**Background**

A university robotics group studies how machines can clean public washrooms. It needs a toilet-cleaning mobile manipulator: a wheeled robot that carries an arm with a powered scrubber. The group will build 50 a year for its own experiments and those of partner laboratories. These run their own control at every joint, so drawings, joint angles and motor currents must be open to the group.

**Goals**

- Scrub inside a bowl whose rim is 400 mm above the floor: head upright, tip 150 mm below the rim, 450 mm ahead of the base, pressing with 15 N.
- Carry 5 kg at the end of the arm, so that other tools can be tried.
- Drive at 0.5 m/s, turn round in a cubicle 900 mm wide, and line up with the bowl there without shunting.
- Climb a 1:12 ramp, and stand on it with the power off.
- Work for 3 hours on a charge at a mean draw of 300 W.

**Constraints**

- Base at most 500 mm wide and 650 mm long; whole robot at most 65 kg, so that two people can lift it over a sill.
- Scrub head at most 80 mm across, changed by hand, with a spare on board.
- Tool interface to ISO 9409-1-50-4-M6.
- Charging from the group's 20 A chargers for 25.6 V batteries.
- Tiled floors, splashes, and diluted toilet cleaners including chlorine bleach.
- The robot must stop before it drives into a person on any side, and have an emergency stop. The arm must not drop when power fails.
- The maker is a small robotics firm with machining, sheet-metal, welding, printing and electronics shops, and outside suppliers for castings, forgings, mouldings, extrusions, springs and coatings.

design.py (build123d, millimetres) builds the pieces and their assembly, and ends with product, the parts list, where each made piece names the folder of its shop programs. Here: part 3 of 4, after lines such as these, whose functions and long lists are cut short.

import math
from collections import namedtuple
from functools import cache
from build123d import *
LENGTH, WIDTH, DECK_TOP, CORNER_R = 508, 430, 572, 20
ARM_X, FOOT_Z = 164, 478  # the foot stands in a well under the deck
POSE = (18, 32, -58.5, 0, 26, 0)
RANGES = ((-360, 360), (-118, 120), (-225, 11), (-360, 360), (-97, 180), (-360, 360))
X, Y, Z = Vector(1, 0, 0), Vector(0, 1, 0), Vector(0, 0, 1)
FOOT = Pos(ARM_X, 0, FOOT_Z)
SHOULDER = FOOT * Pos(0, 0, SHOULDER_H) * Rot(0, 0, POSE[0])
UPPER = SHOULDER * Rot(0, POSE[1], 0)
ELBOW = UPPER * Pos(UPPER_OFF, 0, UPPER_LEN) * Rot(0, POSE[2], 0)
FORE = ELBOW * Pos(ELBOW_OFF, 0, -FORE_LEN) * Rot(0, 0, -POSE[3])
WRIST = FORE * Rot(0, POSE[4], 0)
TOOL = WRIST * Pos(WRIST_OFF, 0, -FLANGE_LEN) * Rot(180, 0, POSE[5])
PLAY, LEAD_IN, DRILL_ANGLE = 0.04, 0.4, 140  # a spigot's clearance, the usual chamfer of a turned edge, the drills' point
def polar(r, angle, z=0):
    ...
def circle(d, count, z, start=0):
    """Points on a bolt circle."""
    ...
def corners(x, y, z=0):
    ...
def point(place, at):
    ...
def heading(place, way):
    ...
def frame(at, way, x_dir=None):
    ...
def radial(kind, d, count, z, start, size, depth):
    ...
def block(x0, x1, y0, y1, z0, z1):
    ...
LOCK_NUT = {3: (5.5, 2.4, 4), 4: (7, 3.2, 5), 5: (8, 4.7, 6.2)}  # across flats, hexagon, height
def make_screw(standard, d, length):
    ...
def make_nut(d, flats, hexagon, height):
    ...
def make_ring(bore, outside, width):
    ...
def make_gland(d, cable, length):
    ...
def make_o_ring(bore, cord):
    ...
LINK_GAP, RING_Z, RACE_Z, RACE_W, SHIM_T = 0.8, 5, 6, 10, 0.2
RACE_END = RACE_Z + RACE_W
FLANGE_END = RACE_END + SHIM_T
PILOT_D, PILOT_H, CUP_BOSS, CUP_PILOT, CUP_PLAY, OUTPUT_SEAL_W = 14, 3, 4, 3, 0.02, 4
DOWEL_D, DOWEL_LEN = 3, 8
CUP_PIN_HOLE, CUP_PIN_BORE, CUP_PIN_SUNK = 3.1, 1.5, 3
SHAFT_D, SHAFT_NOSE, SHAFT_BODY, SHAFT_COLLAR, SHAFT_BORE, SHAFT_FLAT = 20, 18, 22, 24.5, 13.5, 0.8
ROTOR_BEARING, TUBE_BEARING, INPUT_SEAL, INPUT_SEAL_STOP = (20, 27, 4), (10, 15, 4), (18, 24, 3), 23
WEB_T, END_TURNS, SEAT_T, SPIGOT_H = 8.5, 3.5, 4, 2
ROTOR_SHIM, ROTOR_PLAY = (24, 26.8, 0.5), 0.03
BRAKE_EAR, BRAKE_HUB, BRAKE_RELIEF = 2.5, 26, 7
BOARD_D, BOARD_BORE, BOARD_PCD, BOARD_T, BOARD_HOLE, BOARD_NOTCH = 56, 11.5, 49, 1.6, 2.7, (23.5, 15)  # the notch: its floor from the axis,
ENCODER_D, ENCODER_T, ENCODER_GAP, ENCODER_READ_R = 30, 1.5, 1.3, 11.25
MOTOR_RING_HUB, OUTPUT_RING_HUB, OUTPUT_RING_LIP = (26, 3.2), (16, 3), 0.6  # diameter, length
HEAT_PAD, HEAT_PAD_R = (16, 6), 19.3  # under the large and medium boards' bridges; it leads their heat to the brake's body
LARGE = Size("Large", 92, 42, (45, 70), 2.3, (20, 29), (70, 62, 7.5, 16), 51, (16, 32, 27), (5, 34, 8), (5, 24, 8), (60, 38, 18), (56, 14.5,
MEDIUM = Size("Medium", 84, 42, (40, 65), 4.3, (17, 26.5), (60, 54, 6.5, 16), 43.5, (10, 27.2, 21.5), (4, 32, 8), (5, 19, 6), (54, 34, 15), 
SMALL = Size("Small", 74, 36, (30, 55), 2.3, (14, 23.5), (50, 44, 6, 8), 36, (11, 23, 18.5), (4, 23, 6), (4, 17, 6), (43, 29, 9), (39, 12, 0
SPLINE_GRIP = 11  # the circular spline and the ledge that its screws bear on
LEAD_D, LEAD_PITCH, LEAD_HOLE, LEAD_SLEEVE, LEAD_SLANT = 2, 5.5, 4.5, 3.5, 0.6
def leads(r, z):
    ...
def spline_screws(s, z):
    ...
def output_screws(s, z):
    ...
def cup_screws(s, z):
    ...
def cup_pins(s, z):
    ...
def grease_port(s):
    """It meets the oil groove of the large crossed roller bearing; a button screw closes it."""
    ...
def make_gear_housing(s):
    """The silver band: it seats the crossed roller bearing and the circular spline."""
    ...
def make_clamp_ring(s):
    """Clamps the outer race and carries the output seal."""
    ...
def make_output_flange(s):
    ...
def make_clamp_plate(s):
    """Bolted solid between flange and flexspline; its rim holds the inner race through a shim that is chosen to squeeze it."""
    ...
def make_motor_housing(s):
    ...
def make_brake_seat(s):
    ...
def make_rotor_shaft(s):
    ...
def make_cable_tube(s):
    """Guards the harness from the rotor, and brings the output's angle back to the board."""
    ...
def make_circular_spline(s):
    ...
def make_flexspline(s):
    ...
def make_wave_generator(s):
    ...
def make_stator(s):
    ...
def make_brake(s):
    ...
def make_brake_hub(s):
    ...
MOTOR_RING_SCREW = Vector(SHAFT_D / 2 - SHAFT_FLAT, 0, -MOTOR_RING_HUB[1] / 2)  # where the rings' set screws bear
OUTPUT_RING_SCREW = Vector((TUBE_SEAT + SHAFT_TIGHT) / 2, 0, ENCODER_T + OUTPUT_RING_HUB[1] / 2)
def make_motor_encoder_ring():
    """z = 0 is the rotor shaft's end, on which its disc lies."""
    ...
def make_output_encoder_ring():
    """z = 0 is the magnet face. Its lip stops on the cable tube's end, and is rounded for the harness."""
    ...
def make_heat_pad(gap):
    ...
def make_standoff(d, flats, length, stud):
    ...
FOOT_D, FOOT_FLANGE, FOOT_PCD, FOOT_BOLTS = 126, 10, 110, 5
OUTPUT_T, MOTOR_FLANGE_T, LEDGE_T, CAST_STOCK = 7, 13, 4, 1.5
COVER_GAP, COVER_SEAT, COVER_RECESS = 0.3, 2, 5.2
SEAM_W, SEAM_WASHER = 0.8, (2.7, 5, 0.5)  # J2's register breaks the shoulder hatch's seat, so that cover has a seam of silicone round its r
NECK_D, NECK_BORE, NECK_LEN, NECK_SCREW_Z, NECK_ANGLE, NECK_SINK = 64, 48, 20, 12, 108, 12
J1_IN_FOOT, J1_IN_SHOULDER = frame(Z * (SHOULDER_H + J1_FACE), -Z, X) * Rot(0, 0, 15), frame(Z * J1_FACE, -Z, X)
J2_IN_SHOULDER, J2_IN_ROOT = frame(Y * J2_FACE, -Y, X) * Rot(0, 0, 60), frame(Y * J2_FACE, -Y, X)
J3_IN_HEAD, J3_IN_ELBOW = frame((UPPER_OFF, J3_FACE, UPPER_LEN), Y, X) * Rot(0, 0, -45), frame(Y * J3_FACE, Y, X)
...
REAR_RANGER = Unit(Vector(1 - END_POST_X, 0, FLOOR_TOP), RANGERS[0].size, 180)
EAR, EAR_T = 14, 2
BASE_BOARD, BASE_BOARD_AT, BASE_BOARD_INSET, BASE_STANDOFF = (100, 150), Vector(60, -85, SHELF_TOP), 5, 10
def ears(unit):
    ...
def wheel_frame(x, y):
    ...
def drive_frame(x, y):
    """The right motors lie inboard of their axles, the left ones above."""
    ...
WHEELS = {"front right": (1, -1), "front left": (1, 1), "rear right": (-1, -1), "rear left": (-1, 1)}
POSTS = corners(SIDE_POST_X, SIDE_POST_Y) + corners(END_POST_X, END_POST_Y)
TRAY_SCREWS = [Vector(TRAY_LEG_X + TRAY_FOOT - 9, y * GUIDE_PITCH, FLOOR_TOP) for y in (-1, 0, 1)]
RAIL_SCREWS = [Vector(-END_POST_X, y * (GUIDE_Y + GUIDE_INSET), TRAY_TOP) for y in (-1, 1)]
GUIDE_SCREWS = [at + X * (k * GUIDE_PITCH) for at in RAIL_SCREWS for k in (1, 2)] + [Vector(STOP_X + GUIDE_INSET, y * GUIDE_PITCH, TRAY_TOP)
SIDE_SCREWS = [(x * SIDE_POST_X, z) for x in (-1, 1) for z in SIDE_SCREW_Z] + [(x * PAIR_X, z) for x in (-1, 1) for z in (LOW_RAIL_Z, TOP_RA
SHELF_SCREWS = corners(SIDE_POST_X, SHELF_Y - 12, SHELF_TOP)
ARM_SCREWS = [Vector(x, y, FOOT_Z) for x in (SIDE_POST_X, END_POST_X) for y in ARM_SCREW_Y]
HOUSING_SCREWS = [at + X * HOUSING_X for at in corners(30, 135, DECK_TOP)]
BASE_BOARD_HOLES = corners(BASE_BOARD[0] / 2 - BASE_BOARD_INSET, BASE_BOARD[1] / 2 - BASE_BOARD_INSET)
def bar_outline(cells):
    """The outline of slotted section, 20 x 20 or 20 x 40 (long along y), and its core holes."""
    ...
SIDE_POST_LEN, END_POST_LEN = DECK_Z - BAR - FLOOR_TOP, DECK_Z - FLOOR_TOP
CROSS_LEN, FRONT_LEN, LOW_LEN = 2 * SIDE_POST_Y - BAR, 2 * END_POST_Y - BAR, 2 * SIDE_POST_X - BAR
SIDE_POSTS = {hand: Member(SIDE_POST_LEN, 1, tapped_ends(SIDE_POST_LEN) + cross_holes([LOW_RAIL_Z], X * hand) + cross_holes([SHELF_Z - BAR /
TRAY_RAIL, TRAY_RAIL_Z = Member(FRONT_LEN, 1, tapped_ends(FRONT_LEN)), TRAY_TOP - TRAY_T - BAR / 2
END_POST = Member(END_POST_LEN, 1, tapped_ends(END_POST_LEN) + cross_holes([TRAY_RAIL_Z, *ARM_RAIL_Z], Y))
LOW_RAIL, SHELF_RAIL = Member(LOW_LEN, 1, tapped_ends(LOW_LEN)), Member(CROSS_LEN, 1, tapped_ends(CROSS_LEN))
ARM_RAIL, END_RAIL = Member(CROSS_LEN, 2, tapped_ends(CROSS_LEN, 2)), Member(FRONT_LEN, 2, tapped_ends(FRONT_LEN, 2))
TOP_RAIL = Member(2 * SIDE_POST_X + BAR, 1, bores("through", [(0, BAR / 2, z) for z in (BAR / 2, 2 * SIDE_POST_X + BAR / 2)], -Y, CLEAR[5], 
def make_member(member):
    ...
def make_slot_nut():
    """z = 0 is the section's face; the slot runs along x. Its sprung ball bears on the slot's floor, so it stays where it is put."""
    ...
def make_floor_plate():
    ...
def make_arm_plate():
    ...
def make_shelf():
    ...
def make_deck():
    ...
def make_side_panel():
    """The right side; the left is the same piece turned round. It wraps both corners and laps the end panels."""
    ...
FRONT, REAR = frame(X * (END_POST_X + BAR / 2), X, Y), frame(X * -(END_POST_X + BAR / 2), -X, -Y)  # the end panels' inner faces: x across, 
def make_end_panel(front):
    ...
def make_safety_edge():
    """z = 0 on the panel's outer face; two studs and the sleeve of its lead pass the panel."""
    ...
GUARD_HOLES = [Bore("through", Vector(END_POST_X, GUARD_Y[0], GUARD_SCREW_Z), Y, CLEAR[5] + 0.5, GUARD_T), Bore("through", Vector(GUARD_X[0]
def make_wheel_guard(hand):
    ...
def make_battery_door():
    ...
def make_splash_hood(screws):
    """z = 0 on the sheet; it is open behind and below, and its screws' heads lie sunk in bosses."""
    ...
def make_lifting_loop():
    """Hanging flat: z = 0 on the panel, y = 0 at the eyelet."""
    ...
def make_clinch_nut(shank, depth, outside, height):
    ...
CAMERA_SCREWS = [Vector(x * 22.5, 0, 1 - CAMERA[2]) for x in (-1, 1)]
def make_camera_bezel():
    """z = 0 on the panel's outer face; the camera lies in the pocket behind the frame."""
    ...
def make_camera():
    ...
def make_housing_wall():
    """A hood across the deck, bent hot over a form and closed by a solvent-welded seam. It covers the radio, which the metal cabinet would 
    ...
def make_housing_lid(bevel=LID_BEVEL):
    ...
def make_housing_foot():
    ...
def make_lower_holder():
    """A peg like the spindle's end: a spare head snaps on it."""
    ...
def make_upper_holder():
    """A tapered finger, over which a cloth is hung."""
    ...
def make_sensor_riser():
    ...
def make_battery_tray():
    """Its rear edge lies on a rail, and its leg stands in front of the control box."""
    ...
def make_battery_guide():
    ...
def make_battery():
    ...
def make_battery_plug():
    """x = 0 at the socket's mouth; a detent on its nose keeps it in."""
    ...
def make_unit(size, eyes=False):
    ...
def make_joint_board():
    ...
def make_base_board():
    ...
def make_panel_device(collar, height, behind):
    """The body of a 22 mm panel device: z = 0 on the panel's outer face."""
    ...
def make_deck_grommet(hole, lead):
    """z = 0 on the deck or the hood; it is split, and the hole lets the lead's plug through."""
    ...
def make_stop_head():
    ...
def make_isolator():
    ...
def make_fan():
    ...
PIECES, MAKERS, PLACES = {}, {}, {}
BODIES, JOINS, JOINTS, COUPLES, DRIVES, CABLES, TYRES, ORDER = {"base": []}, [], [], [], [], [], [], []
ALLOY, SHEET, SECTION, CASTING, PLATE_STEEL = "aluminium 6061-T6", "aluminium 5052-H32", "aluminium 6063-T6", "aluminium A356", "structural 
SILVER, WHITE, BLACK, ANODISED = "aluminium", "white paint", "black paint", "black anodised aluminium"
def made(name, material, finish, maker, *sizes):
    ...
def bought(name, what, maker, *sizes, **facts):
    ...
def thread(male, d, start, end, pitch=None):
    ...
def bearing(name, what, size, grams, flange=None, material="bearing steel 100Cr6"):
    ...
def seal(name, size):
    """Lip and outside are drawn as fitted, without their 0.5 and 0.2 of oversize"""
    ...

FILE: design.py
def list_cartridge(s):
    n = s.name
    gears, motor = f"strain wave gear set size {s.gear[0]}, ratio 100:1, high torque", f"frameless brushless motor {s.stator[0]} x {s.stator[2]}, 24 V {s.watts} W"
    brake = f"spring-applied holding brake {s.brake[0]} x {s.brake[1]}, 24 V 5 W, {s.brake[2]} N m"
    made(f"{n} gear housing", ALLOY, SILVER, make_gear_housing, s)
    made(f"{n} clamp ring", ALLOY, SILVER, make_clamp_ring, s)
    made(f"{n} output flange", "aluminium 7075-T6", SILVER, make_output_flange, s)
    made(f"{n} clamp plate", s.plate_metal, "steel" if s is LARGE else SILVER, make_clamp_plate, s)
    made(f"{n} motor housing", ALLOY, SILVER, make_motor_housing, s)
    made(f"{n} brake seat", ALLOY, SILVER, make_brake_seat, s)
    made(f"{n} rotor shaft", "steel C45", "steel", make_rotor_shaft, s)
    made(f"{n} cable tube", ALLOY, SILVER, make_cable_tube, s)
    for part, maker in (("circular spline", make_circular_spline), ("flexspline", make_flexspline), ("wave generator", make_wave_generator)):
        bought(f"{n} {part}", gears, maker, s, material="alloy steel 42CrMo4", finish="steel")
    bearing(f"{n} output bearing", "crossed roller bearing RB{0}10, {0} x {1} x 10".format(*s.bearing), (*s.bearing, RACE_W), {45: 150, 40: 135, 30: 110}[s.bearing[0]])
    seal(f"{n} output seal", (s.bearing[0] + 5, s.bearing[0] + 15, OUTPUT_SEAL_W))
    bought(f"{n} race shim", f"shim ring {s.bearing[0]} x {s.bearing[0] + 5} x {SHIM_T}, chosen in steps of 0.02 for {s.race_squeeze} of squeeze",
           make_ring, s.bearing[0] + 0.1, s.bearing[0] + 5, SHIM_T, material="steel", finish="steel")
    bought(f"{n} stator", motor, make_stator, s, material="electrical steel M270-35A", finish="copper", grams={60: 230, 54: 160, 43: 65}[s.stator[0]])
    bought(f"{n} rotor magnet", motor, make_ring, SHAFT_BODY, s.stator[1] - 1, s.stator[2], material="steel", finish="steel")
    bought(f"{n} brake", brake, make_brake, s, material="steel", finish="blackened steel", grams={56: 160, 48: 110, 39: 60}[s.brake[0]])
    bought(f"{n} brake hub", brake, make_brake_hub, s, material="steel", finish="steel", grams=12)
    length = s.board_z - s.brake_z - BRAKE_EAR
    bought(f"{n} standoff", f"hexagon standoff M2.5 x {length:g}, male-female", make_standoff, 2.5, 4.5, length, 6, material="stainless steel 303", finish="steel",
           threads=[thread(True, 2.5, Z * 0, Z * -6), thread(False, 2.5, Z * length, Z * (length - 6))])


def list_arm():
    for s in (LARGE, MEDIUM, SMALL):
        list_cartridge(s)
    bearing("Rotor bearing", "ball bearing 6704-2RS, 20 x 27 x 4", ROTOR_BEARING, 6)
    bearing("Tube bearing", "ball bearing 6700-2RS, 10 x 15 x 4", TUBE_BEARING, 2)
    seal("Input seal", INPUT_SEAL)
    bought("Rotor shim", "shim ring {} x {} x {}, chosen in steps of 0.02".format(*ROTOR_SHIM), make_ring, *ROTOR_SHIM, material="steel", finish="steel")
    for name, maker, screw, hub, grams in (("Motor", make_motor_encoder_ring, MOTOR_RING_SCREW, MOTOR_RING_HUB, 11), ("Output", make_output_encoder_ring, OUTPUT_RING_SCREW, OUTPUT_RING_HUB, 9)):
        bought(f"{name} encoder ring", f"nonius magnet ring {ENCODER_D} mm, 32 and 31 pole pairs, axial, on a {hub[0]} mm hub", maker, material="steel", finish="blackened steel", grams=grams,
               threads=[thread(False, 2, screw, (hub[0] / 2, 0, screw.Z))])
    soft = dict(material="silicone", finish="black rubber")
    bought("Lead grommet", f"silicone sleeve grommet {LEAD_SLEEVE} x {LEAD_HOLE} x {SEAT_T}", make_ring, LEAD_SLEEVE, LEAD_HOLE - PLAY, SEAT_T, **soft)
    gap = LARGE.board_z - LARGE.brake_end
    bought("Thermal pad", "self-adhesive thermal gap pad 6 W/m K, {} x {} x 8, squeezed to {:g}".format(*HEAT_PAD, gap), make_heat_pad, gap, material="silicone", finish=GREY)
    bought("Harness grommet", "silicone collar bush 8 x 14 x 5", make_link_bush, **soft)
    bought("Dowel 3x8", "ISO2338 3x8", make_ring, 0, DOWEL_D, DOWEL_LEN)
    for length in (8, 10):
        bought(f"Spring pin 3x{length}", f"coiled pin ISO 8748, 3 x {length}", make_ring, CUP_PIN_BORE, DOWEL_D, length, material="spring steel", finish="steel", grams=0.04 * length)
    bought("Dowel 6x12", "ISO2338 6x12", make_ring, 0, ISO_PIN, 12)
    made("Joint drive board", "FR4", "green plastic", make_joint_board)
    made("Arm foot", CASTING, WHITE, make_foot)
    made("Upper arm head", CASTING, WHITE, make_upper_arm_head)
    for name, link in (("Shoulder link", SHOULDER_LINK), ("Upper arm root", ROOT_LINK), ("Elbow link", ELBOW_LINK), ("Forearm link", FORE_LINK), ("Wrist link", WRIST_LINK)):
        made(name, CASTING, WHITE, make_link, link)
    for name, (link, hatch) in COVERS.items():
        made(name, "PA12", WHITE, make_cover, link, hatch)
        made(f"Hatch gasket {hatch.opening}", "foam", "black rubber", make_gasket, hatch.opening)
    bought("Shoulder seam", "neutral-cure sanitary silicone sealant, white", make_shoulder_seam, material="silicone", finish="white plastic")
    bought("Sealing washer M2.5", "nylon sealing washer {} x {} x {}".format(*SEAM_WASHER), make_ring, *SEAM_WASHER, material="PA6", finish="white plastic")
    made("Upper arm coupling", ALLOY, SILVER, make_upper_arm_coupling)
    made("Tool flange", ALLOY, SILVER, make_tool_flange)
    bought("Tool socket", "panel socket M8 x 1, IEC 61076-2-104, 4 pins, 24 V 2 A, with dust cap", make_tool_socket, material="PA6", finish="black plastic", grams=8,
           threads=[thread(True, 8, Z * 0, Z * -10)])
    bought("Arm socket", "keyed circular panel inlet M20 x 1.5, 2 x 25 A and 3 x 3 A", make_arm_socket, material="brass", finish="nickel", grams=25,
           threads=[thread(True, ARM_SOCKET_THREAD, Z * 0, Z * -ARM_SOCKET_LEN), thread(True, 18, Z * 4, Z * 12, 1)])
    bought("Arm plug", "keyed circular cable plug with coupling nut, 2 x 25 A and 3 x 3 A", make_arm_plug, material="brass", finish="nickel", grams=30,
           threads=[thread(False, 18, Z * 4, Z * 12, 1)])

def list_scrubber():
    motor = "DC planetary gear motor 37 mm, 24 V 25 W, 19:1, 300 rpm, 0.6 N m, with encoder and suppression capacitors"
    made("Tool adapter", "PA12", WHITE, make_tool_adapter)
    made("Tool body", "PA12", BLACK, make_tool_body)
    made("Spindle housing", ALLOY, SILVER, make_spindle_housing)
    made("Brush spindle", "stainless steel 316", "stainless steel", make_spindle)
    made("Spindle collar", "stainless steel 303", "stainless steel", make_spindle_collar)
    made("Sponge carrier", "PA12", "#e8788c plastic", make_sponge_carrier)
    made("Sponge", "foam", "#e8788c plastic", make_sponge)
    screws = circle(BRUSH_MOTOR_PCD, 3, 0, 90)
    bought("Brush gearmotor", motor, make_gearmotor, BRUSH_MOTOR_D, BRUSH_MOTOR_LEN, BRUSH_MOTOR_PILOT, 6, screws, 3, material="steel", finish="steel", grams=260,
           threads=[thread(False, 3, at, at - Z * 7) for at in screws])
    bought("Brush gearmotor shaft", motor, make_motor_shaft, 6, 15, material="steel", finish="steel", grams=6)
    bearing("Spindle bearing", "stainless ball bearing S6800-2RS, 10 x 19 x 5", SPINDLE_BEARING, 5, material="stainless steel 420")
    seal("Spindle seal", SPINDLE_SEAL)
    bought("Nose gasket", "closed-cell EPDM foam ring 17 x 26 x 3, squeezed to 2", make_ring, 17, 26, BODY_END - BODY_WALL - NOSE_END, material="foam", finish="black rubber")
    bought("Tool gland", "cable gland M8 x 1 with O-ring and bend relief, nickel-plated brass", make_gland, 8, COIL_WIRE, 8, material="brass", finish="nickel", threads=[thread(True, 8, Z * 0, Z * -8)])
    bought("Tool gland nut", "gland lock nut M8 x 1", make_nut, 8, TOOL_NUT_FLATS, 3, 3, material="brass", finish="nickel", threads=[thread(False, 8, Z * 0, Z * 3)])
    bought("Body O-ring", f"ORING {BODY_D}x{O_RING_CORD}", make_o_ring, BODY_D, O_RING_CORD)
    for d, bore, outside in ((3, 3.6, 7.5), (6, 6.7, 11)):
        bought(f"Bonded washer M{d}", f"bonded sealing washer {bore} x {outside} x {BONDED_T}, stainless and NBR", make_ring, bore, outside, BONDED_T, material="stainless steel 304", finish="stainless steel")


def list_base():
    motor = "DC offset-shaft gear motor, 24 V 60 W, 32:1, 90 rpm, 4.5 N m, with spring-applied brake (24 V 3 W, 0.05 N m at the motor), encoder and suppression capacitors"
    for name, hand in (("Left", 1), ("Right", -1)):
        made(f"{name} wheel plate", PLATE_STEEL, "zinc steel", make_wheel_plate, hand)
        made(f"{name} wheel guard", SHEET, BLACK, make_wheel_guard, hand)
    made("Roller tread", "rubber NBR", "black rubber", make_roller_tread)
    made("Roller core", "PA6", "black plastic", make_roller_core)
    made("Roller sleeve", "stainless steel 316", "stainless steel", make_roller_sleeve)
    made("Wheel hub", ALLOY, SILVER, make_wheel_hub)
    made("Hub trim", "acetal (POM)", "white plastic", make_hub_trim)
    made("Axle", "stainless steel 316", "stainless steel", make_axle)
    made("Bearing block", ALLOY, ANODISED, make_bearing_block)
    made("Motor bracket", "mild steel S235", BLACK, make_motor_bracket)
    bearing("Axle bearing", "flanged ball bearing F6901-2RS, 12 x 24 x 6", AXLE_BEARING, 12, AXLE_FLANGE)
    bought("Axle key", "parallel key DIN 6885 A 4 x 4 x 22", key_shape, KEY_W, material="stainless steel 304", finish="steel")
    bought("Axle clip", "DIN6799 10", make_e_clip)
    bought("Axle washer", "large washer 4.3 x 16 x 1.5, stainless", make_ring, 4.3, 16, 1.5, material="stainless steel 304", finish="stainless steel")
    bought("Shaft coupling", "Oldham coupling 26 x 25, D bores 8 and 12, 10 N m, 2 mm of offset", make_shaft_coupling, material="aluminium", finish=SILVER, grams=28,
           threads=[thread(False, 4, at, (JAW_D / 2, 0, at.Z)) for at in JAW_SCREWS])
    screws = circle(DRIVE_PCD, 4, 0, 45)
    bought("Wheel gearmotor", motor, make_wheel_gearmotor, screws, material="steel", finish="blackened steel", grams=980,
           threads=[thread(False, 4, at, at - Z * 7) for at in screws])
    bought("Wheel gearmotor shaft", motor, make_motor_shaft, DRIVE_SHAFT, 18, material="steel", finish="steel", grams=12)
    made("Floor plate", ALLOY, SILVER, make_floor_plate)
    made("Arm plate", ALLOY, SILVER, make_arm_plate)
    made("Shelf", SHEET, SILVER, make_shelf)
    made("Deck", SHEET, BLACK, make_deck)
    made("Side panel", SHEET, BLACK, make_side_panel)
    made("Front panel", SHEET, BLACK, make_end_panel, True)
    made("Rear panel", SHEET, BLACK, make_end_panel, False)
    for name, member in MEMBERS.items():
        made(name, SECTION, ANODISED, make_member, member)
    made("Battery tray", "galvanised steel DX51D", "zinc steel", make_battery_tray)
    made("Battery guide", "galvanised steel DX51D", "zinc steel", make_battery_guide)
    made("Battery door", SHEET, BLACK, make_battery_door)
    made("Foot collar", "rubber EPDM", "black rubber", make_ring, *FOOT_COLLAR)
    made("Housing wall", "ABS", "black plastic", make_housing_wall)
    made("Housing lid", "ABS", "black plastic", make_housing_lid)
    made("Housing foot", "ABS", "black plastic", make_housing_foot)
    made("Lower holder", "PA12", "white plastic", make_lower_holder)
    made("Upper holder", "PA12", "white plastic", make_upper_holder)
    made("Camera bezel", "PA12", BLACK, make_camera_bezel)
    made("Sensor riser", "PA12", "black plastic", make_sensor_riser)
    made("Fan hood", "PA12", "black plastic", make_splash_hood, FAN_SCREWS)
    made("Inlet hood", "PA12", "black plastic", make_splash_hood, INLET_SCREWS)
    made("Base drive board", "FR4", "green plastic", make_base_board)
    bought("Slot nut", "T-slot nut M5 with spring ball, slot 6", make_slot_nut, material="stainless steel 304", finish="steel", threads=[thread(False, 5, Z * -0.5, Z * -5.2)])
    bought("Washer M5", "ISO7089 M5", make_ring, 5.3, 10, PANEL_WASHER_T, finish="stainless steel")
    bought("Clinch nut M4", "CLINCH M4", make_clinch_nut, *CLINCH)
    bought("Insert M4", "INSERT M4x6", make_insert)
    for d, sizes in LOCK_NUT.items():
        bought(f"Lock nut M{d}", f"ISO10511 M{d}", make_nut, d, *sizes)
    bought("Base standoff", "hexagon standoff M3 x 10, male-female", make_standoff, 3, 5.5, BASE_STANDOFF, 6, material="stainless steel 303", finish="steel",
           threads=[thread(True, 3, Z * 0, Z * -6), thread(False, 3, Z * BASE_STANDOFF, Z * (BASE_STANDOFF - 6))])
    bought("Battery", "LiFePO4 battery 25.6 V 40 Ah with BMS protection and thermistor, 50 A, sunk handle and touch-proof socket", make_battery, material="ABS", finish="dark grey plastic", grams=10000)
    bought("Battery plug", "keyed two-pole battery plug 50 A, angled", make_battery_plug, material="PC", finish=RED, grams=40)
    bought("Safety edge", "pressure-sensitive safety edge {} x {} x {}, 8k2, on two M4 studs".format(*EDGE), make_safety_edge, material="PVC", finish="black rubber", grams=130,
           threads=[thread(True, 4, X * x, (x, 0, -8)) for x in EDGE_STUDS])
    bought("Battery pad", "self-adhesive foam strip 20 x 6, felt-faced, squeezed to 4", block, -BAR / 2, BAR / 2, -75, 75, 0, PAD_T, material="foam", finish="black rubber")
    for name, (unit, what, grams, finish) in UNITS.items():
        bought(name, what, make_unit, unit.size, material="ABS", finish=finish, grams=grams)
    bought("Range sensor", "ultrasonic safety sensor, flat lobe 70 degrees wide, PL d with its field monitor, sealed", make_unit, FRONT_RANGER.size, True, material="ABS", finish="black plastic", grams=25)
    bought("Depth camera", "stereo depth camera 90 x 25 x 25, USB 5 V 2 W", make_camera, material="aluminium", finish="dark grey plastic", grams=72,
           threads=[thread(False, 3, at, at + Z * 4) for at in CAMERA_SCREWS])
    stop, barrel = "emergency stop button 22 mm, two NC contacts, 24 V", dict(material="PA6", threads=[thread(True, 22, Z * 0, Z * -12, 1)])
    bought("Emergency stop body", stop, make_panel_device, 26, 9, 42, finish="yellow plastic", grams=30, **barrel)
    bought("Emergency stop button", stop, make_stop_head, material="PA6", finish="red plastic", grams=8)
    bought("Reset button", "flush push button 22 mm, one NO contact, 24 V", make_panel_device, 26, 3, 30, finish=BLUE, grams=20, **barrel)
    bought("Brake release button", "flush push button 22 mm, one NO contact, 24 V 3 A, momentary", make_panel_device, 26, 3, 30, finish="black plastic", grams=20, **barrel)
    bought("Main switch", "battery isolator switch 48 V 100 A", make_isolator, finish="red plastic", grams=110, **barrel)
    bought("Charge socket", "keyed charge socket 29.2 V 30 A, with pilot contact and cap", make_panel_device, 30, 6, 30, finish="black plastic", grams=25, **barrel)
    bought("Panel nut", "panel nut M22 x 1", make_nut, 22, 27, 5, 5, material="PA6", finish="black plastic", threads=[thread(False, 22, Z * 0, Z * 5, 1)])
    for name, hole, lead in (("Deck grommet", COIL_HOLE, COIL_WIRE), ("Feed grommet", FEED_HOLE, FEED_D)):
        bought(name, f"split strain relief grommet for a {lead} mm lead in a {hole} mm hole", make_deck_grommet, hole, lead, material="rubber EPDM", finish="black rubber")
    bought("Fan", "fan 80 x 15, 12 V 2 W", make_fan, material="PBT-GF30", finish="black plastic", grams=60)
    bought("Lifting loop", "hand loop of PVC-coated polyester webbing 25 x 1, 150 long, both ends in one M5 steel eyelet, for 50 kg", make_lifting_loop, material="PVC", finish="black plastic", grams=12)


def make_insert():
    with BuildPart() as insert:
        add(Pos(0, 0, -INSERT_LEN) * make_ring(4, INSERT_D, INSERT_LEN))
    return insert.part


COVERS = {"Shoulder cover": (SHOULDER_LINK, SHOULDER_HATCH), "Upper arm cover": (ROOT_LINK, ROOT_HATCH), "Elbow motor cap": (HEAD_LINK, HEAD_HATCH),
          "Elbow cover": (ELBOW_LINK, ELBOW_HATCH), "Forearm cover": (FORE_LINK, FORE_HATCH), "Forearm side cover": (FORE_LINK, FORE_SIDE_HATCH),
          "Wrist side cap": (WRIST_LINK, WRIST_SIDE_HATCH), "Wrist top cap": (WRIST_LINK, WRIST_TOP_HATCH)}
MEMBERS = {"Left side post": SIDE_POSTS[1], "Right side post": SIDE_POSTS[-1], "End post": END_POST, "Low rail": LOW_RAIL, "Shelf rail": SHELF_RAIL,
           "Arm rail": ARM_RAIL, "End rail": END_RAIL, "Top rail": TOP_RAIL, "Tray rail": TRAY_RAIL}
UNITS = {"Arm control box": (ARM_BOX, "arm control box, 24 V DC, output limited and fused at 20 A, brake feed fused at 2 A, with safely limited speed, brake chopper, Ethernet and RS-485", 2600, "grey plastic"),
         "Computer": (COMPUTER, "mini computer 12 V 40 W", 650, "dark grey plastic"),
         "Converter": (CONVERTER, "DC-DC converter 24 V to 12 V 10 A, current-limited", 300, "grey plastic"),
         "Safety relay": (SAFETY_RELAY, "two-channel safety relay 24 V for stop button, safety edge, field monitor and interlock, three 6 A safety contacts, contactor feedback, manual reset", 190, "yellow plastic"),
         "Field monitor": (FIELD_MONITOR, "safety controller 24 V 4 W, PL d, with inputs for four ultrasonic sensors and four encoders, two safety outputs and USB", 220, "yellow plastic"),
         "Contactor": (CONTACTORS[0], "DC contactor 50 A with mirror contact, 24 V coil with suppressor", 200, "black plastic"),
         "Soft start": (SOFT_START, "inrush limiter 24 V 50 A: 10 ohm precharge resistor with MOSFET bypass", 90, "grey plastic"),
         "Charge guard": (CHARGE_GUARD, "ideal diode 60 V 30 A with a 30 A blade fuse and a charger interlock contact", 70, "grey plastic"),
         "Main fuse": (FUSE, "fuse holder with fuse 58 V 40 A", 70, "black plastic"),
         "Branch fuses": (BRANCH_FUSES, "covered holder with two blade fuses 58 V, 10 A and 20 A", 60, "black plastic"),
         "Return busbar": (BUSBAR, "covered busbar 100 A, six studs", 80, "black plastic"),
         "Radio router": (ROUTER, "Wi-Fi router, fed and linked by USB, 5 V 4 W", 120, "white plastic")}

# ---------------------------------------------------------------- places, joins and order of assembly
SCREW_NAMES = {"ISO4762": "Cap screw", "ISO7380": "Button screw", "ISO10642": "Countersunk screw", "ISO4026": "Set screw", "TAPPING": "Tapping screw"}
CAP, BUTTON, SUNK, GRUB, TAPPING = SCREW_NAMES
WORLD = Location()


def put(name, place, body="base"):
    PLACES.setdefault(name, []).append(place)
    copy = f"{name}-{len(PLACES[name])}"
    BODIES.setdefault(body, []).append(copy)
    return copy


class Bench:
    """Steps of assembly in one frame and on one body. A named bench is built aside, and then fitted as a whole."""

    def __init__(self, place=WORLD, body="base", name=None, steps=None):
        self.place, self.body, self.name, self.steps = place, body, name, [] if steps is None else steps

    def at(self, place, body=None):
        return Bench(place, body or self.body, self.name, self.steps)

    def step(self, copies, way, travel):
        self.steps.append({"put": copies, **({"from": heading(self.place, way), "travel": travel} if way else {})})
        return copies

    def fit(self, name, place=WORLD, way=None, travel=40, body=None):
        return self.step([put(name, self.place * place, body or self.body)], way, travel)[0]

    def fit_all(self, name, places, way, travel=20):
        return self.step([put(name, self.place * place, self.body) for place in places], way, travel)

    def unit(self, parts, place, way, travel=40):
        """The parts of one bought unit, each with its body."""
        return self.step([put(name, self.place * place, body) for name, body in parts], way, travel)

    def bearing(self, name, place, inner, outer, way):
        return self.unit([(f"{name} inner ring", inner), (f"{name} outer ring", outer)], place, way)

    def screws(self, standard, d, length, points, way, locked=False):
        size = f"{'M' * (standard != TAPPING)}{d:g}x{length:g}"
        lock = " with nylon patch" if standard == BUTTON else " with thread lock"  # button screws touch plastics, or come out in service
        name = f"{SCREW_NAMES[standard]} {size}" + lock * (locked or standard in (GRUB, SUNK) or d >= (4 if standard == CAP else 5))
        bought(name, f"{standard} {size}", make_screw, standard, d, length, finish="stainless steel" if standard in (BUTTON, TAPPING) else "zinc steel")
        return self.fit_all(name, [frame(at, way) for at in points], way, length + 5)

    def slot_screws(self, standard, length, points, way):
        """Into slot nuts; the washers keep the tips off the slot's floor."""
        self.fit_all("Washer M5", [frame(at, way) for at in points], way)
        self.screws(standard, 5, length, [Vector(at) + way * PANEL_WASHER_T for at in points], way)

    def take(self, bench, way, travel):
        self.steps.append({"group": bench.name, "steps": bench.steps})
        self.step([f"@{bench.name}"], way, travel)


def join(how, *pairs):
    JOINS.extend([a, b, how] for a, b in pairs)


def hinge(name, on, moves, place, way=Z, **more):
    JOINTS.append({"name": name, "type": "hinge", "on": on, "moves": moves, "at": place.position, "axis": heading(place, way), **more})


def via(body, place, *stops):
    return [[body, point(place, at), heading(place, Vector(way).normalized())] for at, way in stops]


def cable(d, *parts, finish="black rubber"):
    CABLES.append({"d": d, "finish": finish, "through": [stop for part in parts for stop in part]})


def build_cartridge(axis, s, place, held, out):
    """One joint: its housing is on the body held, its output flange on the body out."""
    n, spin, web = s.name, f"{axis} rotor", s.gear_end + WEB_T
    case, rotor, output = Bench(place, held, f"{axis} cartridge"), Bench(place, spin, f"{axis} rotor set"), Bench(OUTPUTS[axis], out, f"{axis} output set")
    motor_housing = case.fit(f"{n} motor housing")
    input_seal = case.fit("Input seal", Pos(0, 0, s.gear_end + LEAD_IN), -Z)
    stator = case.fit(f"{n} stator", way=Z)
    shaft = rotor.fit(f"{n} rotor shaft")
    magnet = rotor.fit(f"{n} rotor magnet", Pos(0, 0, s.stack_z), -Z, 50)
    # Both bearings are pressed on by their inner rings, with the shaft's other end on the anvil; their outer rings then slide into the case.
    front = rotor.bearing("Rotor bearing", Pos(0, 0, web - ROTOR_BEARING[2]), spin, held, -Z)
    rear = rotor.bearing("Rotor bearing", Pos(0, 0, s.motor_end - SPIGOT_H), spin, held, Z)
    case.take(rotor, Z, 60)
    case.fit("Rotor shim", Pos(0, 0, s.motor_end - SPIGOT_H + ROTOR_BEARING[2]), Z)
    seat = case.fit(f"{n} brake seat", way=Z)
    sleeves = case.fit_all("Lead grommet", [Pos(at) for at in leads(s.lead_r, s.motor_end)], Z)
    case.screws(CAP, 2.5, 8, circle(s.seat_pcd, 3, s.brake_z, 60), Z, locked=True)
    wave = case.fit(f"{n} wave generator", way=-Z, body=spin)
    case.fit(f"{n} circular spline", way=-Z)
    case.fit(f"{n} gear housing", way=-Z)
    case.screws(CAP, 3, 16, spline_screws(s, s.gear_end - SPLINE_GRIP), -Z, locked=True)
    flange = output.fit(f"{n} output flange")
    output.bearing(f"{n} output bearing", Pos(0, 0, RACE_Z), out, held, Z)
    dowel = output.fit("Dowel 3x8", Pos(s.dowel - Z * (DOWEL_LEN / 2)), -Z)
    output.fit(f"{n} race shim", Pos(0, 0, RACE_END), Z)
    output.fit(f"{n} clamp plate", way=Z)
    cup = output.fit(f"{n} flexspline", way=Z)
    pins = output.fit_all(f"Spring pin 3x{round(s.plate) + 2 * CUP_PIN_SUNK}", [Pos(at) for at in cup_pins(s, FLANGE_END - CUP_PIN_SUNK)], Z, 45)
    output.screws(CAP, s.cup_screw[0], round(s.plate) + CUP_BOSS + 8, cup_screws(s, s.cup_z + CUP_BOSS), Z, locked=True)
    tube = output.fit(f"{n} cable tube", way=Z, travel=50)
    case.take(output, -Z, 130)
    ring = case.fit(f"{n} clamp ring", way=-Z)
    case.screws(SUNK, 3, 10, circle(s.link_pcd, 6, LINK_GAP, 30), -Z)
    output_seal = case.fit(f"{n} output seal", Pos(0, 0, RING_Z - OUTPUT_SEAL_W), -Z)
    for hole in grease_port(s)[1:]:
        case.screws(BUTTON, 4, 8, [hole.at], -hole.way, locked=True)
    brake = case.unit([(f"{n} brake", held), (f"{n} brake hub", spin)], WORLD, Z)
    steady = case.bearing("Tube bearing", Pos(0, 0, s.steady_z), out, spin, Z)
    motor_ring, output_ring = case.at(place * Pos(0, 0, s.shaft_end), spin), case.at(place * Pos(0, 0, s.board_top + ENCODER_GAP) * Rot(0, 0, 30), out)
    motor_ring.fit("Motor encoder ring", way=Z)
    motor_ring.screws(GRUB, 2, 3, [MOTOR_RING_SCREW + X * 3], X)
    case.fit_all(f"{n} standoff", [Rot(0, 0, angle) * Pos(BOARD_PCD / 2, 0, s.brake_z + BRAKE_EAR) for angle in (0, 120, 240)], Z)
    if s is not SMALL:
        join("glue", (case.fit("Thermal pad", Pos(0, HEAT_PAD_R, s.brake_end), Z), brake[0]))
    case.fit("Joint drive board", Pos(0, 0, s.board_z), Z)
    case.screws(CAP, 2.5, 6, circle(BOARD_PCD, 3, s.board_top), Z, locked=True)
    output_ring.fit("Output encoder ring", way=Z)
    output_ring.screws(GRUB, 2, 3, [OUTPUT_RING_SCREW + X * 3], X)
    join("glue", (stator, motor_housing), (magnet, shaft), (tube, flange), (wave, shaft), *[(sleeve, seat) for sleeve in sleeves])
    join("press", (input_seal, motor_housing), (output_seal, ring), (front[0], shaft), (rear[0], shaft), (steady[0], tube), (dowel, flange), *[(pin, cup) for pin in pins])
    hinge(spin, held, spin, place * Pos(0, 0, s.stack_z))
    COUPLES.append({"follows": spin, "drive": axis, "ratio": GEAR_RATIO * GEAR_SENSE[axis], "between": [wave, cup], "unit": True})
    DRIVES.append({"joint": axis, "by": [stator, magnet], "rated": TORQUES[axis][0], "peak": TORQUES[axis][1], "speed": 180, "brake": True})
    outside = s.lead_r + LEAD_SLANT
    for path in zip(leads(s.lead_r - 2 * LEAD_SLANT, s.stack_end + END_TURNS), leads(outside, s.brake_z), leads(max(outside, PHASE_R), s.brake_end), leads(PHASE_R, s.board_z)):
        cable(LEAD_D, laid(held, place, LEAD_D, *path), finish=RED)
    for pad in BRAKE_PADS:
        cable(1, via(held, place, (pad + Z * s.brake_end, Z), (pad + Z * s.board_z, Z)), finish=BLUE)
    return case


OUTPUTS = {"J1": SHOULDER * J1_IN_SHOULDER, "J2": UPPER * J2_IN_ROOT, "J3": ELBOW * J3_IN_ELBOW, "J4": FORE * J4_IN_FORE, "J5": FORE * J5_IN_FORE, "J6": TOOL * J6_IN_FLANGE}
GEAR_RATIO, GEAR_SENSE = 100, {"J1": 1, "J2": 1, "J3": -1, "J4": 1, "J5": 1, "J6": 1}  # the sense follows from which way round each cartridge lies
# Rated, peak. The large and medium motors give 0.86 and 0.57 N m at 3000 rpm, and 75 % of it passes the gear; 64 N m is also the size 20 gear's limit for the mean torque.
TORQUES = {"J1": (64, 100), "J2": (64, 100), "J3": (42, 64), "J4": (42, 64), "J5": (10, 32), "J6": (10, 20)}


def mount_cartridge(bench, axis, s, place, held, out):
    bench = bench.at(place, held)
    bench.take(build_cartridge(axis, s, place, held, out), -Z, 90)
    bench.screws(CAP, 4, 40 if s is SMALL else 45, circle(s.link_pcd, 6, RING_Z), -Z)


def bolt_output(bench, s, axis, body, link):
    bench, size = bench.at(OUTPUTS[axis], body), s.out_screw[0]
    bench.screws(CAP, size, 2 * size + 6, output_screws(s, -OUTPUT_T), -Z)
    join("press", (bench.fit("Harness grommet", way=-Z, travel=15), f"{link}-1"))


def close_hatch(bench, name, place, body, link):
    hatch = COVERS[name][1]
    seat, seamed = bench.at(place * hatch.seat, body), hatch is SHOULDER_HATCH
    if not seamed:
        join("glue", (seat.fit(f"Hatch gasket {hatch.opening}", way=Z, travel=30), f"{link}-1"))
    bench.at(place, body).fit(name, way=heading(hatch.seat, Z), travel=30)
    if seamed:
        seat.fit_all("Sealing washer M2.5", [Pos(at) for at in hatch_screws(hatch, COVER_SEAT)], Z)
    if hatch.screw_r:
        seat.screws(CAP, 2.5, 6, hatch_screws(hatch, COVER_SEAT + SEAM_WASHER[2] * seamed), Z, locked=True)
    if seamed:
        seam = put("Shoulder seam", place, body)
        bench.steps.append({"put": [seam], "in_place": "poured"})
        join("glue", (seam, f"{link}-1"))


def build_foot(shop):
    foot = shop.at(FOOT)
    casting = Bench(FOOT, name="foot set")
    casting.fit("Arm foot")
    join("press", *[(pin, "Arm foot-1") for pin in casting.fit_all("Dowel 6x12", [Pos(at - Z * 6) for at in FOOT_DOWELS], -Z)])
    casting.fit("Arm socket", ARM_SOCKET, -X)
    foot.take(casting, Z, 120)
    foot.screws(CAP, 6, 18, circle(FOOT_PCD, FOOT_BOLTS, FOOT_SEAT), Z)
    mount_cartridge(shop, "J1", LARGE, FOOT * J1_IN_FOOT, "base", "shoulder")
    foot.fit("Arm plug", ARM_SOCKET, -X)


def build_arm(shop):
    shop.at(SHOULDER, "shoulder").fit("Shoulder link", way=Z)
    bolt_output(shop, LARGE, "J1", "shoulder", "Shoulder link")
    mount_cartridge(shop, "J2", LARGE, SHOULDER * J2_IN_SHOULDER, "shoulder", "upper arm")
    close_hatch(shop, "Shoulder cover", SHOULDER, "shoulder", "Shoulder link")
    upper = shop.at(UPPER, "upper arm")
    upper.fit("Upper arm root", way=Y)
    bolt_output(shop, LARGE, "J2", "upper arm", "Upper arm root")
    close_hatch(shop, "Upper arm cover", UPPER, "upper arm", "Upper arm root")
    upper.fit("Upper arm coupling", COUPLING, Z)
    upper.at(UPPER * COUPLING).screws(CAP, 4, 50, circle(MEDIUM.link_pcd, 6, 4.5), -Z)
    upper.fit("Upper arm head", way=Z)
    for hole in NECK_HOLES:
        upper.screws(SUNK, 5, 16, [hole.at - hole.way * ((MEDIUM.d - NECK_D - NECK_SINK) / 2 + 1.12 * 5)], -hole.way)
    mount_cartridge(shop, "J3", MEDIUM, UPPER * J3_IN_HEAD, "upper arm", "elbow")
    close_hatch(shop, "Elbow motor cap", UPPER, "upper arm", "Upper arm head")
    shop.at(ELBOW, "elbow").fit("Elbow link", way=-Y)
    bolt_output(shop, MEDIUM, "J3", "elbow", "Elbow link")
    mount_cartridge(shop, "J4", MEDIUM, ELBOW * J4_IN_ELBOW, "elbow", "forearm")
    close_hatch(shop, "Elbow cover", ELBOW, "elbow", "Elbow link")
    shop.at(FORE, "forearm").fit("Forearm link", way=-Z)
    bolt_output(shop, MEDIUM, "J4", "forearm", "Forearm link")
    close_hatch(shop, "Forearm cover", FORE, "forearm", "Forearm link")
    wrist = Bench(WRIST, "wrist", "wrist set")
    wrist.fit("Wrist link")
    mount_cartridge(wrist, "J5", SMALL, WRIST * J5_IN_WRIST, "wrist", "forearm")
    mount_cartridge(wrist, "J6", SMALL, WRIST * J6_IN_WRIST, "wrist", "flange")
    close_hatch(wrist, "Wrist side cap", WRIST, "wrist", "Wrist link")
    close_hatch(wrist, "Wrist top cap", WRIST, "wrist", "Wrist link")
    shop.at(FORE).take(wrist, Y, 100)
    bolt_output(shop, SMALL, "J5", "forearm", "Forearm link")
    close_hatch(shop, "Forearm side cover", FORE, "forearm", "Forearm link")
    end = shop.at(TOOL, "flange")
    end.fit("Tool flange", way=Z)
    bolt_output(shop, SMALL, "J6", "flange", "Tool flange")
    end.fit("Tool socket", frame((SOCKET_SEAT, 0, SOCKET_Z), X), X)
    join("snap", ("Elbow cover-1", "Elbow link-1"), ("Forearm side cover-1", "Forearm link-1"))


def build_scrubber(shop):
    drive, tool = Bench(TOOL, "flange", "brush drive"), shop.at(TOOL, "flange")
    housing = drive.fit("Spindle housing")
    # The nose's bearing is pressed on the bare spindle; the other follows in the housing, by a sleeve, with the spindle's shoulder on the anvil.
    shaft = Bench(TOOL, "brush", "spindle set")
    spindle = shaft.fit("Brush spindle")
    races = [shaft.bearing("Spindle bearing", Pos(0, 0, SPINDLE_RACES[1]), "brush", "flange", -Z)]
    drive.take(shaft, Z, 60)
    races.append(drive.bearing("Spindle bearing", Pos(0, 0, SPINDLE_RACES[0]), "brush", "flange", -Z))
    lip = drive.fit("Spindle seal", Pos(0, 0, SPINDLE_SEAL_Z), Z)
    drive.fit("Spindle collar", way=-Z, body="brush")
    motor = drive.unit([("Brush gearmotor", "flange"), ("Brush gearmotor shaft", "brush")], Pos(0, 0, BRUSH_MOTOR_Z), -Z)
    drive.screws(CAP, 3, 20, circle(BRUSH_MOTOR_PCD, 3, MOUNT_END, 90), Z, locked=True)
    drive.at(TOOL, "brush").screws(GRUB, 3, 6, [(COLLAR_D / 2 - 0.5, 0, SET_SCREW_Z)], X)
    join("glue", (drive.fit("Nose gasket", Pos(0, 0, NOSE_END), Z), housing))
    drive.fit("Tool body", way=Z, travel=130)
    for hole in radial("through", SCREW_SEAT_D, 3, MID_SCREW_Z, MID_SCREW_ANGLE, 3, 0):
        drive.fit("Bonded washer M3", frame(hole.at, -hole.way), -hole.way)
        drive.screws(BUTTON, 3, 10, [hole.at - hole.way * BONDED_T], -hole.way, locked=True)
    drive.fit("Tool gland", TOOL_GLAND, heading(TOOL_GLAND, Z))
    nut = put("Tool gland nut", TOOL * TOOL_GLAND * frame(Z * -TOOL_NUT_SEAT, -Z, X), "flange")
    drive.steps.append({"put": [nut], "path": [heading(TOOL * TOOL_GLAND, Z * -4), heading(TOOL, Z * -40)]})
    pin = tool.fit("Dowel 6x12", Pos(polar(ISO_PCD / 2, 180, -6)), Z)
    tool.fit("Tool adapter", way=Z)
    tool.fit_all("Bonded washer M6", [Pos(at) for at in circle(ISO_PCD, 4, ADAPTER_FLOOR, 45)], Z, 45)
    tool.screws(CAP, 6, 18, circle(ISO_PCD, 4, ADAPTER_FLOOR + BONDED_T, 45), Z)
    join("press", (tool.fit("Body O-ring", Pos(0, 0, O_RING_Z), Z), "Tool adapter-1"))  # squeezed by a quarter in its groove
    tool.take(drive, Z, 40)
    for hole in radial("through", SCREW_SEAT_D, 2, TOP_SCREW_Z, TOP_SCREW_ANGLE, 3, 0):
        tool.fit("Bonded washer M3", frame(hole.at, -hole.way), -hole.way)
        tool.screws(TAPPING, 3.5, 9.5, [hole.at - hole.way * BONDED_T], -hole.way)
    head = Bench(TOOL, "brush", "sponge head")
    join("glue", (head.fit("Sponge carrier"), head.fit("Sponge", way=Z)))
    tool.take(head, Z, 30)
    spare = Bench(PEG, name="spare head")
    second = spare.fit("Sponge carrier")
    join("glue", (second, spare.fit("Sponge", way=Z)))
    shop.at(PEG).take(spare, Z, 20)
    join("press", (pin, "Tool flange-1"), (lip, housing), *[(inner, spindle) for inner, _ in races])
    join("snap", ("Sponge carrier-1", spindle), (second, "Lower holder-1"))
    hinge("brush", "flange", "brush", TOOL * Pos(0, 0, SPINDLE_RACES[0]))
    DRIVES.append({"joint": "brush", "by": motor, "rated": 0.6, "peak": 1.5, "speed": 1800})

def build_wheel_drive(shop, name, side):
    place = wheel_frame(*side)
    body, shop = f"{name} wheel", shop.at(place)
    motor, block_set = Bench(place, "base", f"{name} motor set"), Bench(place, body, f"{name} axle set")
    motor.fit("Motor bracket")
    parts = motor.step([put("Wheel gearmotor", place * drive_frame(*side)), put("Wheel gearmotor shaft", place * Pos(0, 0, DRIVE_Z), body)], -Z, 40)
    motor.screws(BUTTON, 4, 8, circle(DRIVE_PCD, 4, DRIVE_Z + BRACKET_T, 45), Z, locked=True)
    shop.take(motor, Y, 80)
    shop.screws(CAP, 5, 10, [(x * BRACKET_SCREW[0], BRACKET_T - AXLE_H, BRACKET_SCREW[1]) for x in (-1, 1)], Y)
    housing = block_set.fit("Bearing block", body="base")
    races = [block_set.bearing("Axle bearing", seat, body, "base", way) for seat, way in ((Pos(0, 0, CLIP_Z), -Z), (frame(Z * (BLOCK_TO + AXLE_FLANGE[1]), -Z), Z))]
    axle = block_set.fit("Axle", way=Z, travel=60)
    clip = block_set.fit("Axle clip", Pos(0, 0, CLIP_Z - CLIP_T - 0.05), -X)
    block_set.fit("Axle key", way=X)
    block_set.fit("Shaft coupling", way=-Z)
    shop.take(block_set, Z, 70)
    dowels = shop.fit_all("Dowel 3x8", [frame(hole.at - Y * (DOWEL_LEN / 2), Y) for hole in BLOCK_DOWELS], -Y)
    shop.screws(CAP, 6, 16, [hole.at - Y * FLOOR_T for hole in BLOCK_HOLES], -Y)
    join("press", *[(outer, housing) for _, outer in races], *[(dowel, housing) for dowel in dowels])
    join("snap", (clip, axle))
    shop.at(place, body).screws(GRUB, 4, 6, [at + X * 6 for at in JAW_SCREWS], X)
    hinge(body, "base", body, place * Pos(0, 0, BLOCK_TO))
    DRIVES.append({"joint": body, "by": parts, "rated": 4.5, "peak": 6.5, "speed": 540})


def build_wheel(shop, name, place, hand):
    body, plate = f"{name} wheel", "Left wheel plate" if hand > 0 else "Right wheel plate"
    wheel, treads = Bench(place, body, f"{name} wheel set"), []
    hub = wheel.fit("Wheel hub")
    for turn, way in ((WORLD, Z), (Rot(180, 0, 0), -Z)):
        wheel.fit(plate, turn, way)
        wheel.screws(BUTTON, 4, 12, [hole.at + way * WHEEL_PLATE_T for hole in HUB_HOLES if hole.way == -way], way, locked=True)
    for k in range(ROLLERS):
        seat, spin = place * Rot(0, 0, 360 * k / ROLLERS) * Pos(ROLLER_R, 0, 0) * Rot(-hand * ROLLER_ANGLE, 0, 0), f"{name} roller {k + 1}"
        roller, tabs = Bench(seat, spin, f"{spin} set"), wheel.at(seat)
        core, tread = roller.fit("Roller core"), roller.fit("Roller tread", way=Z)  # moulded on the core, not slid on
        roller.fit("Roller sleeve", way=Z, travel=45, body=body)
        tabs.take(roller, X, 30)
        tabs.screws(CAP, 3, 50, [Z * (TAB_SPAN / 2 + WHEEL_PLATE_T)], Z)
        tabs.fit("Lock nut M3", frame(Z * -(TAB_SPAN / 2 + WHEEL_PLATE_T), -Z, X), -Z, 10)
        join("overmould", (tread, core))
        hinge(spin, body, spin, seat)
        treads.append(tread)
    axle = shop.at(place, body)
    axle.take(wheel, Z, 60)
    axle.fit("Axle washer", Pos(0, 0, HUB_FLOOR), Z)
    axle.screws(BUTTON, 4, 8, [Z * (HUB_FLOOR + 1.5)], Z, locked=True)
    join("press", (axle.fit("Hub trim", way=Z), hub))
    TYRES.append([body, *treads])


def fit_unit(bench, name, unit, length=8):
    bench.fit(name, Pos(unit.at) * Rot(0, 0, unit.turn), Z, unit.size[2] + 20)
    bench.screws(BUTTON, 4, length, [at + Z * EAR_T for at in ears(unit)], Z, locked=unit is not ROUTER)


def fit_rail(shop, name, start, along, nuts=()):
    """A rail between two posts, with its slot nuts slid in first; cap screws pass the posts into its cores."""
    member, place = MEMBERS[name], frame(start, along, Z.cross(along))
    rail = Bench(name=f"{name.lower()} set {len(PLACES.get(name, ())) + 1}")
    if nuts:
        rail.fit(name, place)
        rail.fit_all("Slot nut", nuts, along, member.length)
        shop.take(rail, Z, 40)
    else:
        shop.fit(name, place, Z)
    for z, way in ((SLOT_DEPTH - BAR, -Z), (member.length + BAR - SLOT_DEPTH, Z)):
        shop.at(place).screws(CAP, 5, 25, [core + Z * z for core in bar_outline(member.cells)[1]], way)


def build_tray(shop):
    fit_rail(shop, "Tray rail", (-END_POST_X, -FRONT_LEN / 2, TRAY_RAIL_Z), Y, [frame(at - Z * TRAY_T, Z, Y) for at in RAIL_SCREWS])
    tray = Bench(name="battery tray set")
    tray.fit("Battery tray")
    tray.fit_all("Battery guide", [Pos(GUIDE_X, y * GUIDE_Y, TRAY_TOP) * Rot(0, 0, 90 - 90 * y) for y in (-1, 1)] + [Pos(STOP_X, 0, TRAY_TOP) * Rot(0, 0, -90)], Z)
    tray.screws(CAP, 5, 12, [at + Z * TRAY_T for at in GUIDE_SCREWS], Z)
    tray.fit_all("Lock nut M5", [frame(at - Z * TRAY_T, -Z) for at in GUIDE_SCREWS], -Z)
    shop.take(tray, Z, 80)
    shop.screws(CAP, 5, 8, [at + Z * TRAY_T for at in TRAY_SCREWS + RAIL_SCREWS], Z)


def fit_guard(shop, hand):
    seats = [(Vector(hole.at.X, hand * hole.at.Y, hole.at.Z), Vector(hole.way.X, hand * hole.way.Y)) for hole in GUARD_HOLES]
    shop.fit("Left wheel guard" if hand > 0 else "Right wheel guard", way=Z, travel=60)
    for at, way in seats:
        shop.screws(BUTTON, 5, 6, [at + way * GUARD_T], way)


def build_chassis(shop):
    shop.fit("Floor plate")
    for name, side in WHEELS.items():
        build_wheel_drive(shop, name, side)
    fit_unit(shop, "Arm control box", ARM_BOX)
    for unit in (*RANGERS, REAR_RANGER):
        fit_unit(shop, "Range sensor", unit)
    shop.fit("Sensor riser", Pos(FRONT_RANGER.at - Z * FRONT_RISE), Z)
    fit_unit(shop, "Range sensor", FRONT_RANGER, 30)
    for at in POSTS:
        side = abs(at.X) == SIDE_POST_X
        name = "End post" if not side else "Left side post" if at.X * at.Y > 0 else "Right side post"
        out, beside = (Y * math.copysign(1, at.Y), X * math.copysign(1, at.X))[::1 if side else -1]
        shop.fit(name, Pos(at + Z * FLOOR_TOP) * Rot(0, 0, 180 * (at.Y < 0)), Z)
        shop.screws(CAP, 5, 16, [at + Z * FLOOR_Z], -Z)
        nuts = [(out, z) for z in SIDE_SCREW_Z] + [(beside, GUARD_SCREW_Z)]
        shop.fit_all("Slot nut", [frame(at + way * (BAR / 2) + Z * z, way, Z) for way, z in nuts], Z, END_POST_LEN)
    build_tray(shop)
    for k in (-1, 1):
        x, face = k * SIDE_POST_X, k * (SIDE_POST_Y + BAR / 2)
        fit_rail(shop, "Low rail", (-LOW_LEN / 2, k * SIDE_POST_Y, LOW_RAIL_Z), X, [frame((i * PAIR_X, face, LOW_RAIL_Z), Y * k, X) for i in (-1, 1)])
        fit_rail(shop, "Shelf rail", (x, -CROSS_LEN / 2, SHELF_Z - BAR / 2), Y, [frame(at - Z * SHELF_T, Z, Y) for at in SHELF_SCREWS if at.X == x])
    for x, y in WHEELS.values():
        fit_guard(shop.at(Rot(0, 0, 90 - 90 * x)), x * y)
    join("glue", (shop.fit("Battery pad", Pos(-SIDE_POST_X, 0, TRAY_TOP + BATTERY[2]), -Z), "Shelf rail-1"))
    shop.fit("Shelf", way=Z, travel=300)
    shop.screws(CAP, 5, 10, SHELF_SCREWS, Z)
    for name, (unit, *_) in UNITS.items():
        if unit.at.Z == SHELF_TOP:
            fit_unit(shop, name, unit)
    fit_unit(shop, "Contactor", CONTACTORS[1])
    shop.fit_all("Base standoff", [Pos(BASE_BOARD_AT + at) for at in BASE_BOARD_HOLES], Z)
    shop.fit("Base drive board", Pos(BASE_BOARD_AT + Z * BASE_STANDOFF), Z)
    shop.screws(BUTTON, 3, 6, [BASE_BOARD_AT + at + Z * (BASE_STANDOFF + BOARD_T) for at in BASE_BOARD_HOLES], Z)
    for name, reach in (("Arm rail", SIDE_POST_X), ("End rail", END_POST_X)):
        for x in (-reach, reach):
            fit_rail(shop, name, (x, -MEMBERS[name].length / 2, ARM_PLATE_Z - BAR), Y, [frame(at - Z * ARM_PLATE_T, Z, Y) for at in ARM_SCREWS if at.X == x])
    shop.fit("Arm plate", way=Z, travel=120)
    shop.slot_screws(CAP, 16, ARM_SCREWS, Z)


def fit_device(bench, names, at, thickness):
    bench.unit([(name, "base") for name in names], Pos(at), Z, 60)
    bench.fit("Panel nut", frame(Vector(at) - Z * thickness, -Z), -Z, 60)


def build_deck(shop):
    deck = Bench(name="deck set")
    deck.fit("Deck")
    fit_unit(deck, "Radio router", ROUTER, 12)
    deck.fit_all("Lock nut M4", [frame(at - Z * DECK_T, -Z) for at in ears(ROUTER)], -Z)
    fit_device(deck, ["Emergency stop body", "Emergency stop button"], STOP_AT, DECK_T)
    join("snap", (deck.fit("Deck grommet", Pos(COIL_AT), Z), "Deck-1"), (deck.fit("Feed grommet", Pos(FEED_AT), Z), "Deck-1"))
    hood = Bench(Pos(HOUSING_X, 0, DECK_TOP), name="deck housing set")
    wall = hood.fit("Housing wall")
    join("snap", (hood.at(WORLD).fit("Feed grommet", frame(FEED_OUT, X), X), wall))
    for name, z in zip(("Lower holder", "Upper holder"), HOLDER_Z):
        holder = hood.at(hood.place * Pos(HOUSING_W / 2, HOLDER_Y, z))
        holder.fit(name, way=X)
        holder.screws(BUTTON, 3, 12, [at + X * 3 for at in HOLDER_SCREWS], X)
        holder.fit_all("Lock nut M3", [frame(at - X * HOUSING_WALL, -X) for at in HOLDER_SCREWS], -X)
    for side in (1, -1):
        foot = hood.fit("Housing foot", Rot(0, 0, 90 - 90 * side), -Z)
        join("glue", (foot, wall))
        join("press", *[(insert, foot) for insert in hood.at(WORLD).fit_all("Insert M4", [frame(at, -Z) for at in HOUSING_SCREWS if at.Y * side > 0], -Z)])  # knurled and melted in
    join("glue", (hood.fit("Housing lid", Pos(0, 0, LID_Z), Z), wall))
    deck.take(hood, Z, 60)
    deck.screws(BUTTON, 4, 8, [at - Z * DECK_T for at in HOUSING_SCREWS], -Z, locked=True)
    for k in (-1, 1):
        shop.fit("Top rail", frame((-TOP_RAIL.length / 2, k * SIDE_POST_Y, TOP_RAIL_Z), X, Y), Z)
        shop.fit_all("Slot nut", [frame((i * PAIR_X, k * (SIDE_POST_Y + BAR / 2), TOP_RAIL_Z), Y * k, X) for i in (-1, 1)], X, 150)
    shop.take(deck, Z, 130)
    shop.screws(BUTTON, 5, 35, [at + Z * DECK_TOP for at in POSTS[:4]], Z)
    shop.screws(BUTTON, 5, 12, [at + Z * DECK_TOP for at in POSTS[4:]], Z)
    join("press", (shop.fit("Foot collar", Pos(ARM_X, 0, DECK_TOP), Z, 80), "Arm foot-1"))  # stretched on by hand


def build_panels(shop):
    front, rear = Bench(FRONT, name="front panel set"), Bench(REAR, name="rear panel set")
    front.fit("Front panel")
    for z in CAMERA_Z:
        window = front.at(FRONT * Pos(0, z, PANEL_T))
        window.fit("Camera bezel", way=Z)
        window.screws(BUTTON, 3, 10, corners(*BEZEL_SCREWS, BEZEL[2]), Z)
        window.fit_all("Lock nut M3", [frame(at, -Z) for at in corners(*BEZEL_SCREWS, -PANEL_T)], -Z)
        window.fit("Depth camera", way=Z)
        window.screws(BUTTON, 3, 6, [at - Z * 3 for at in CAMERA_SCREWS], -Z)
    sheet = rear.fit("Rear panel")
    join("press", *[(nut, sheet) for nut in rear.fit_all("Clinch nut M4", [frame(at + Y * DOOR_Z, -Z) for at in corners(*DOOR_SCREWS)], -Z)])
    fan_screws = [at + Y * FAN_Z for at in FAN_SCREWS]
    rear.fit("Fan", Pos(0, FAN_Z, 0), -Z)
    rear.fit("Fan hood", Pos(0, FAN_Z, PANEL_T), Z)
    rear.screws(BUTTON, 4, 25, [at + Z * (PANEL_T + HOOD_WALL) for at in fan_screws], Z)
    rear.fit_all("Lock nut M4", [frame(at - Z * 15, -Z) for at in fan_screws], -Z)
    for name, at in (("Main switch", ISOLATOR_AT), ("Reset button", RESET_AT), ("Brake release button", RELEASE_AT), ("Charge socket", CHARGE_AT)):
        fit_device(rear, [name], (*at, PANEL_T), PANEL_T)
    rear.fit("Safety edge", Pos(0, EDGE_Z, PANEL_T), Z)
    rear.fit_all("Lock nut M4", [frame((x, EDGE_Z, 0), -Z) for x in EDGE_STUDS], -Z)
    for panel in (front, rear):
        shop.at(panel.place).take(panel, Z, 80)
        shop.at(panel.place).slot_screws(BUTTON, 8, [(x * END_POST_Y, SIDE_SCREW_Z[0], PANEL_T) for x in (-1, 1)], Z)
    for side in (shop, shop.at(Rot(0, 0, 180))):
        side.fit("Side panel", way=-Y, travel=120)
        side.slot_screws(BUTTON, 8, [(x, -WIDTH / 2, z) for x, z in SIDE_SCREWS], -Y)
    for panel in (front, rear):
        end, (*low, top) = shop.at(panel.place), END_SCREW_Z
        end.slot_screws(BUTTON, 10, [(x * END_POST_Y, z, 2 * PANEL_T) for x in (-1, 1) for z in low], Z)
        end.fit_all("Lifting loop", [Pos(x * END_POST_Y, top, 2 * PANEL_T) for x in (-1, 1)], Z)
        end.slot_screws(BUTTON, 12, [(x * END_POST_Y, top, 2 * PANEL_T + LOOP[2]) for x in (-1, 1)], Z)


def fit_battery(shop):
    shop.fit("Battery", Pos(BATTERY_X, 0, TRAY_TOP), -X, BATTERY[0] + 20)
    join("snap", (shop.fit("Battery plug", Pos(PLUG_AT + (BATTERY_X, 0, TRAY_TOP)), -X), "Battery-1"))
    door = Bench(REAR * Pos(0, DOOR_Z, PANEL_T), name="battery door set")
    sheet = door.fit("Battery door")
    inlet_screws = [at + Y * (INLET_Z - DOOR_Z) for at in INLET_SCREWS]
    door.fit("Inlet hood", Pos(0, INLET_Z - DOOR_Z, PANEL_T), Z)
    door.screws(BUTTON, 4, 12, [at + Z * (PANEL_T + HOOD_WALL) for at in inlet_screws], Z)
    door.fit_all("Lock nut M4", [frame(at, -Z) for at in inlet_screws], -Z)
    join("glue", *[(pad, sheet) for pad in door.fit_all("Battery pad", [Pos(0, y, -PAD_T) * Rot(0, 0, 90) for y in (-95, 8)], -Z)])
    shop.at(door.place).take(door, Z, 40)
    shop.at(door.place).screws(BUTTON, 4, 8, corners(*DOOR_SCREWS, PANEL_T), Z, locked=True)


def build_robot():
    list_arm(), list_scrubber(), list_base()
    chain = ["base", "shoulder", "upper arm", "elbow", "forearm", "wrist", "flange"]
    for k, (place, way) in enumerate(zip(OUTPUTS.values(), (-Z, -Z, Z, -Z, Z, -Z))):
        hinge(f"J{k + 1}", chain[k], chain[k + 1], place * Pos(0, 0, RACE_Z + RACE_W / 2), way, range=[limit - POSE[k] for limit in RANGES[k]])
    shop = Bench(steps=ORDER)
    for station in (build_chassis, build_foot, build_deck, build_arm, build_scrubber, build_panels):
        station(shop)
    for name, (x, y) in WHEELS.items():
        build_wheel(shop, name, wheel_frame(x, y), x * y)
    fit_battery(shop)
    wire_arm(), wire_power(), wire_safety(), wire_drives(), wire_data()


def copies(name):
    maker, sizes = MAKERS[name]
    piece = maker(*sizes)
    return [place * piece for place in PLACES[name]]


# ---------------------------------------------------------------- cables
BEND_FACTOR = 3.6
RED, GREY, BLUE = "red plastic", "grey plastic", "blue plastic"
# The arm's harness is loose cores, fine-stranded in FEP: two of 2 mm2 with ring lugs (M3 for plus, M4 for the return), and the bus pair, twisted with the brake feed, with a 5 mm plug.
# Their ends pass the 8 mm tubes one at a time. Nothing grips them between one board and the next, so a joint's turn spreads over that whole length.
Core = namedtuple("Core", "d finish lane")
PLUS, PAIR, MINUS = CORES = Core(2.4, RED, 1), Core(1.5, BLUE, 0), Core(2.4, "black rubber", -1)
LANE, STUD_AT, STUD_H, LUG_H, BUS_IN, BUS_OUT, BUS_H = 2.2, Vector(-17, 12.5), 7, 8.5, Vector(-19.6, 4.5), Vector(-19.6, -3.5), 5.5  # on the joint drive board
PHASE_R, PHASE_HOLE, BRAKE_PADS = 26, 1.8, [polar(17.5, angle) for angle in (232, 240)]
BASE_POWER_PLUG, BASE_RELEASE_PLUG, BASE_USB = Vector(-30, -48), Vector(-8, -66), Vector(-28, BASE_BOARD[1] / 2)  # on the base drive board
BASE_STOP_PLUG, BASE_SPEED_PLUG = Vector(-11, -44), Vector(-1, -4)
BASE_MOTOR_PLUGS = [Vector(40, 26 * k) for k in range(-2, 3)]
COIL_SAG = [(0, 12), (20, 14), (76, 25), (138, -25), (240, -45), (338, -53), (380, -53)]  # the coil's axis: distance from the grommet, height over the deck
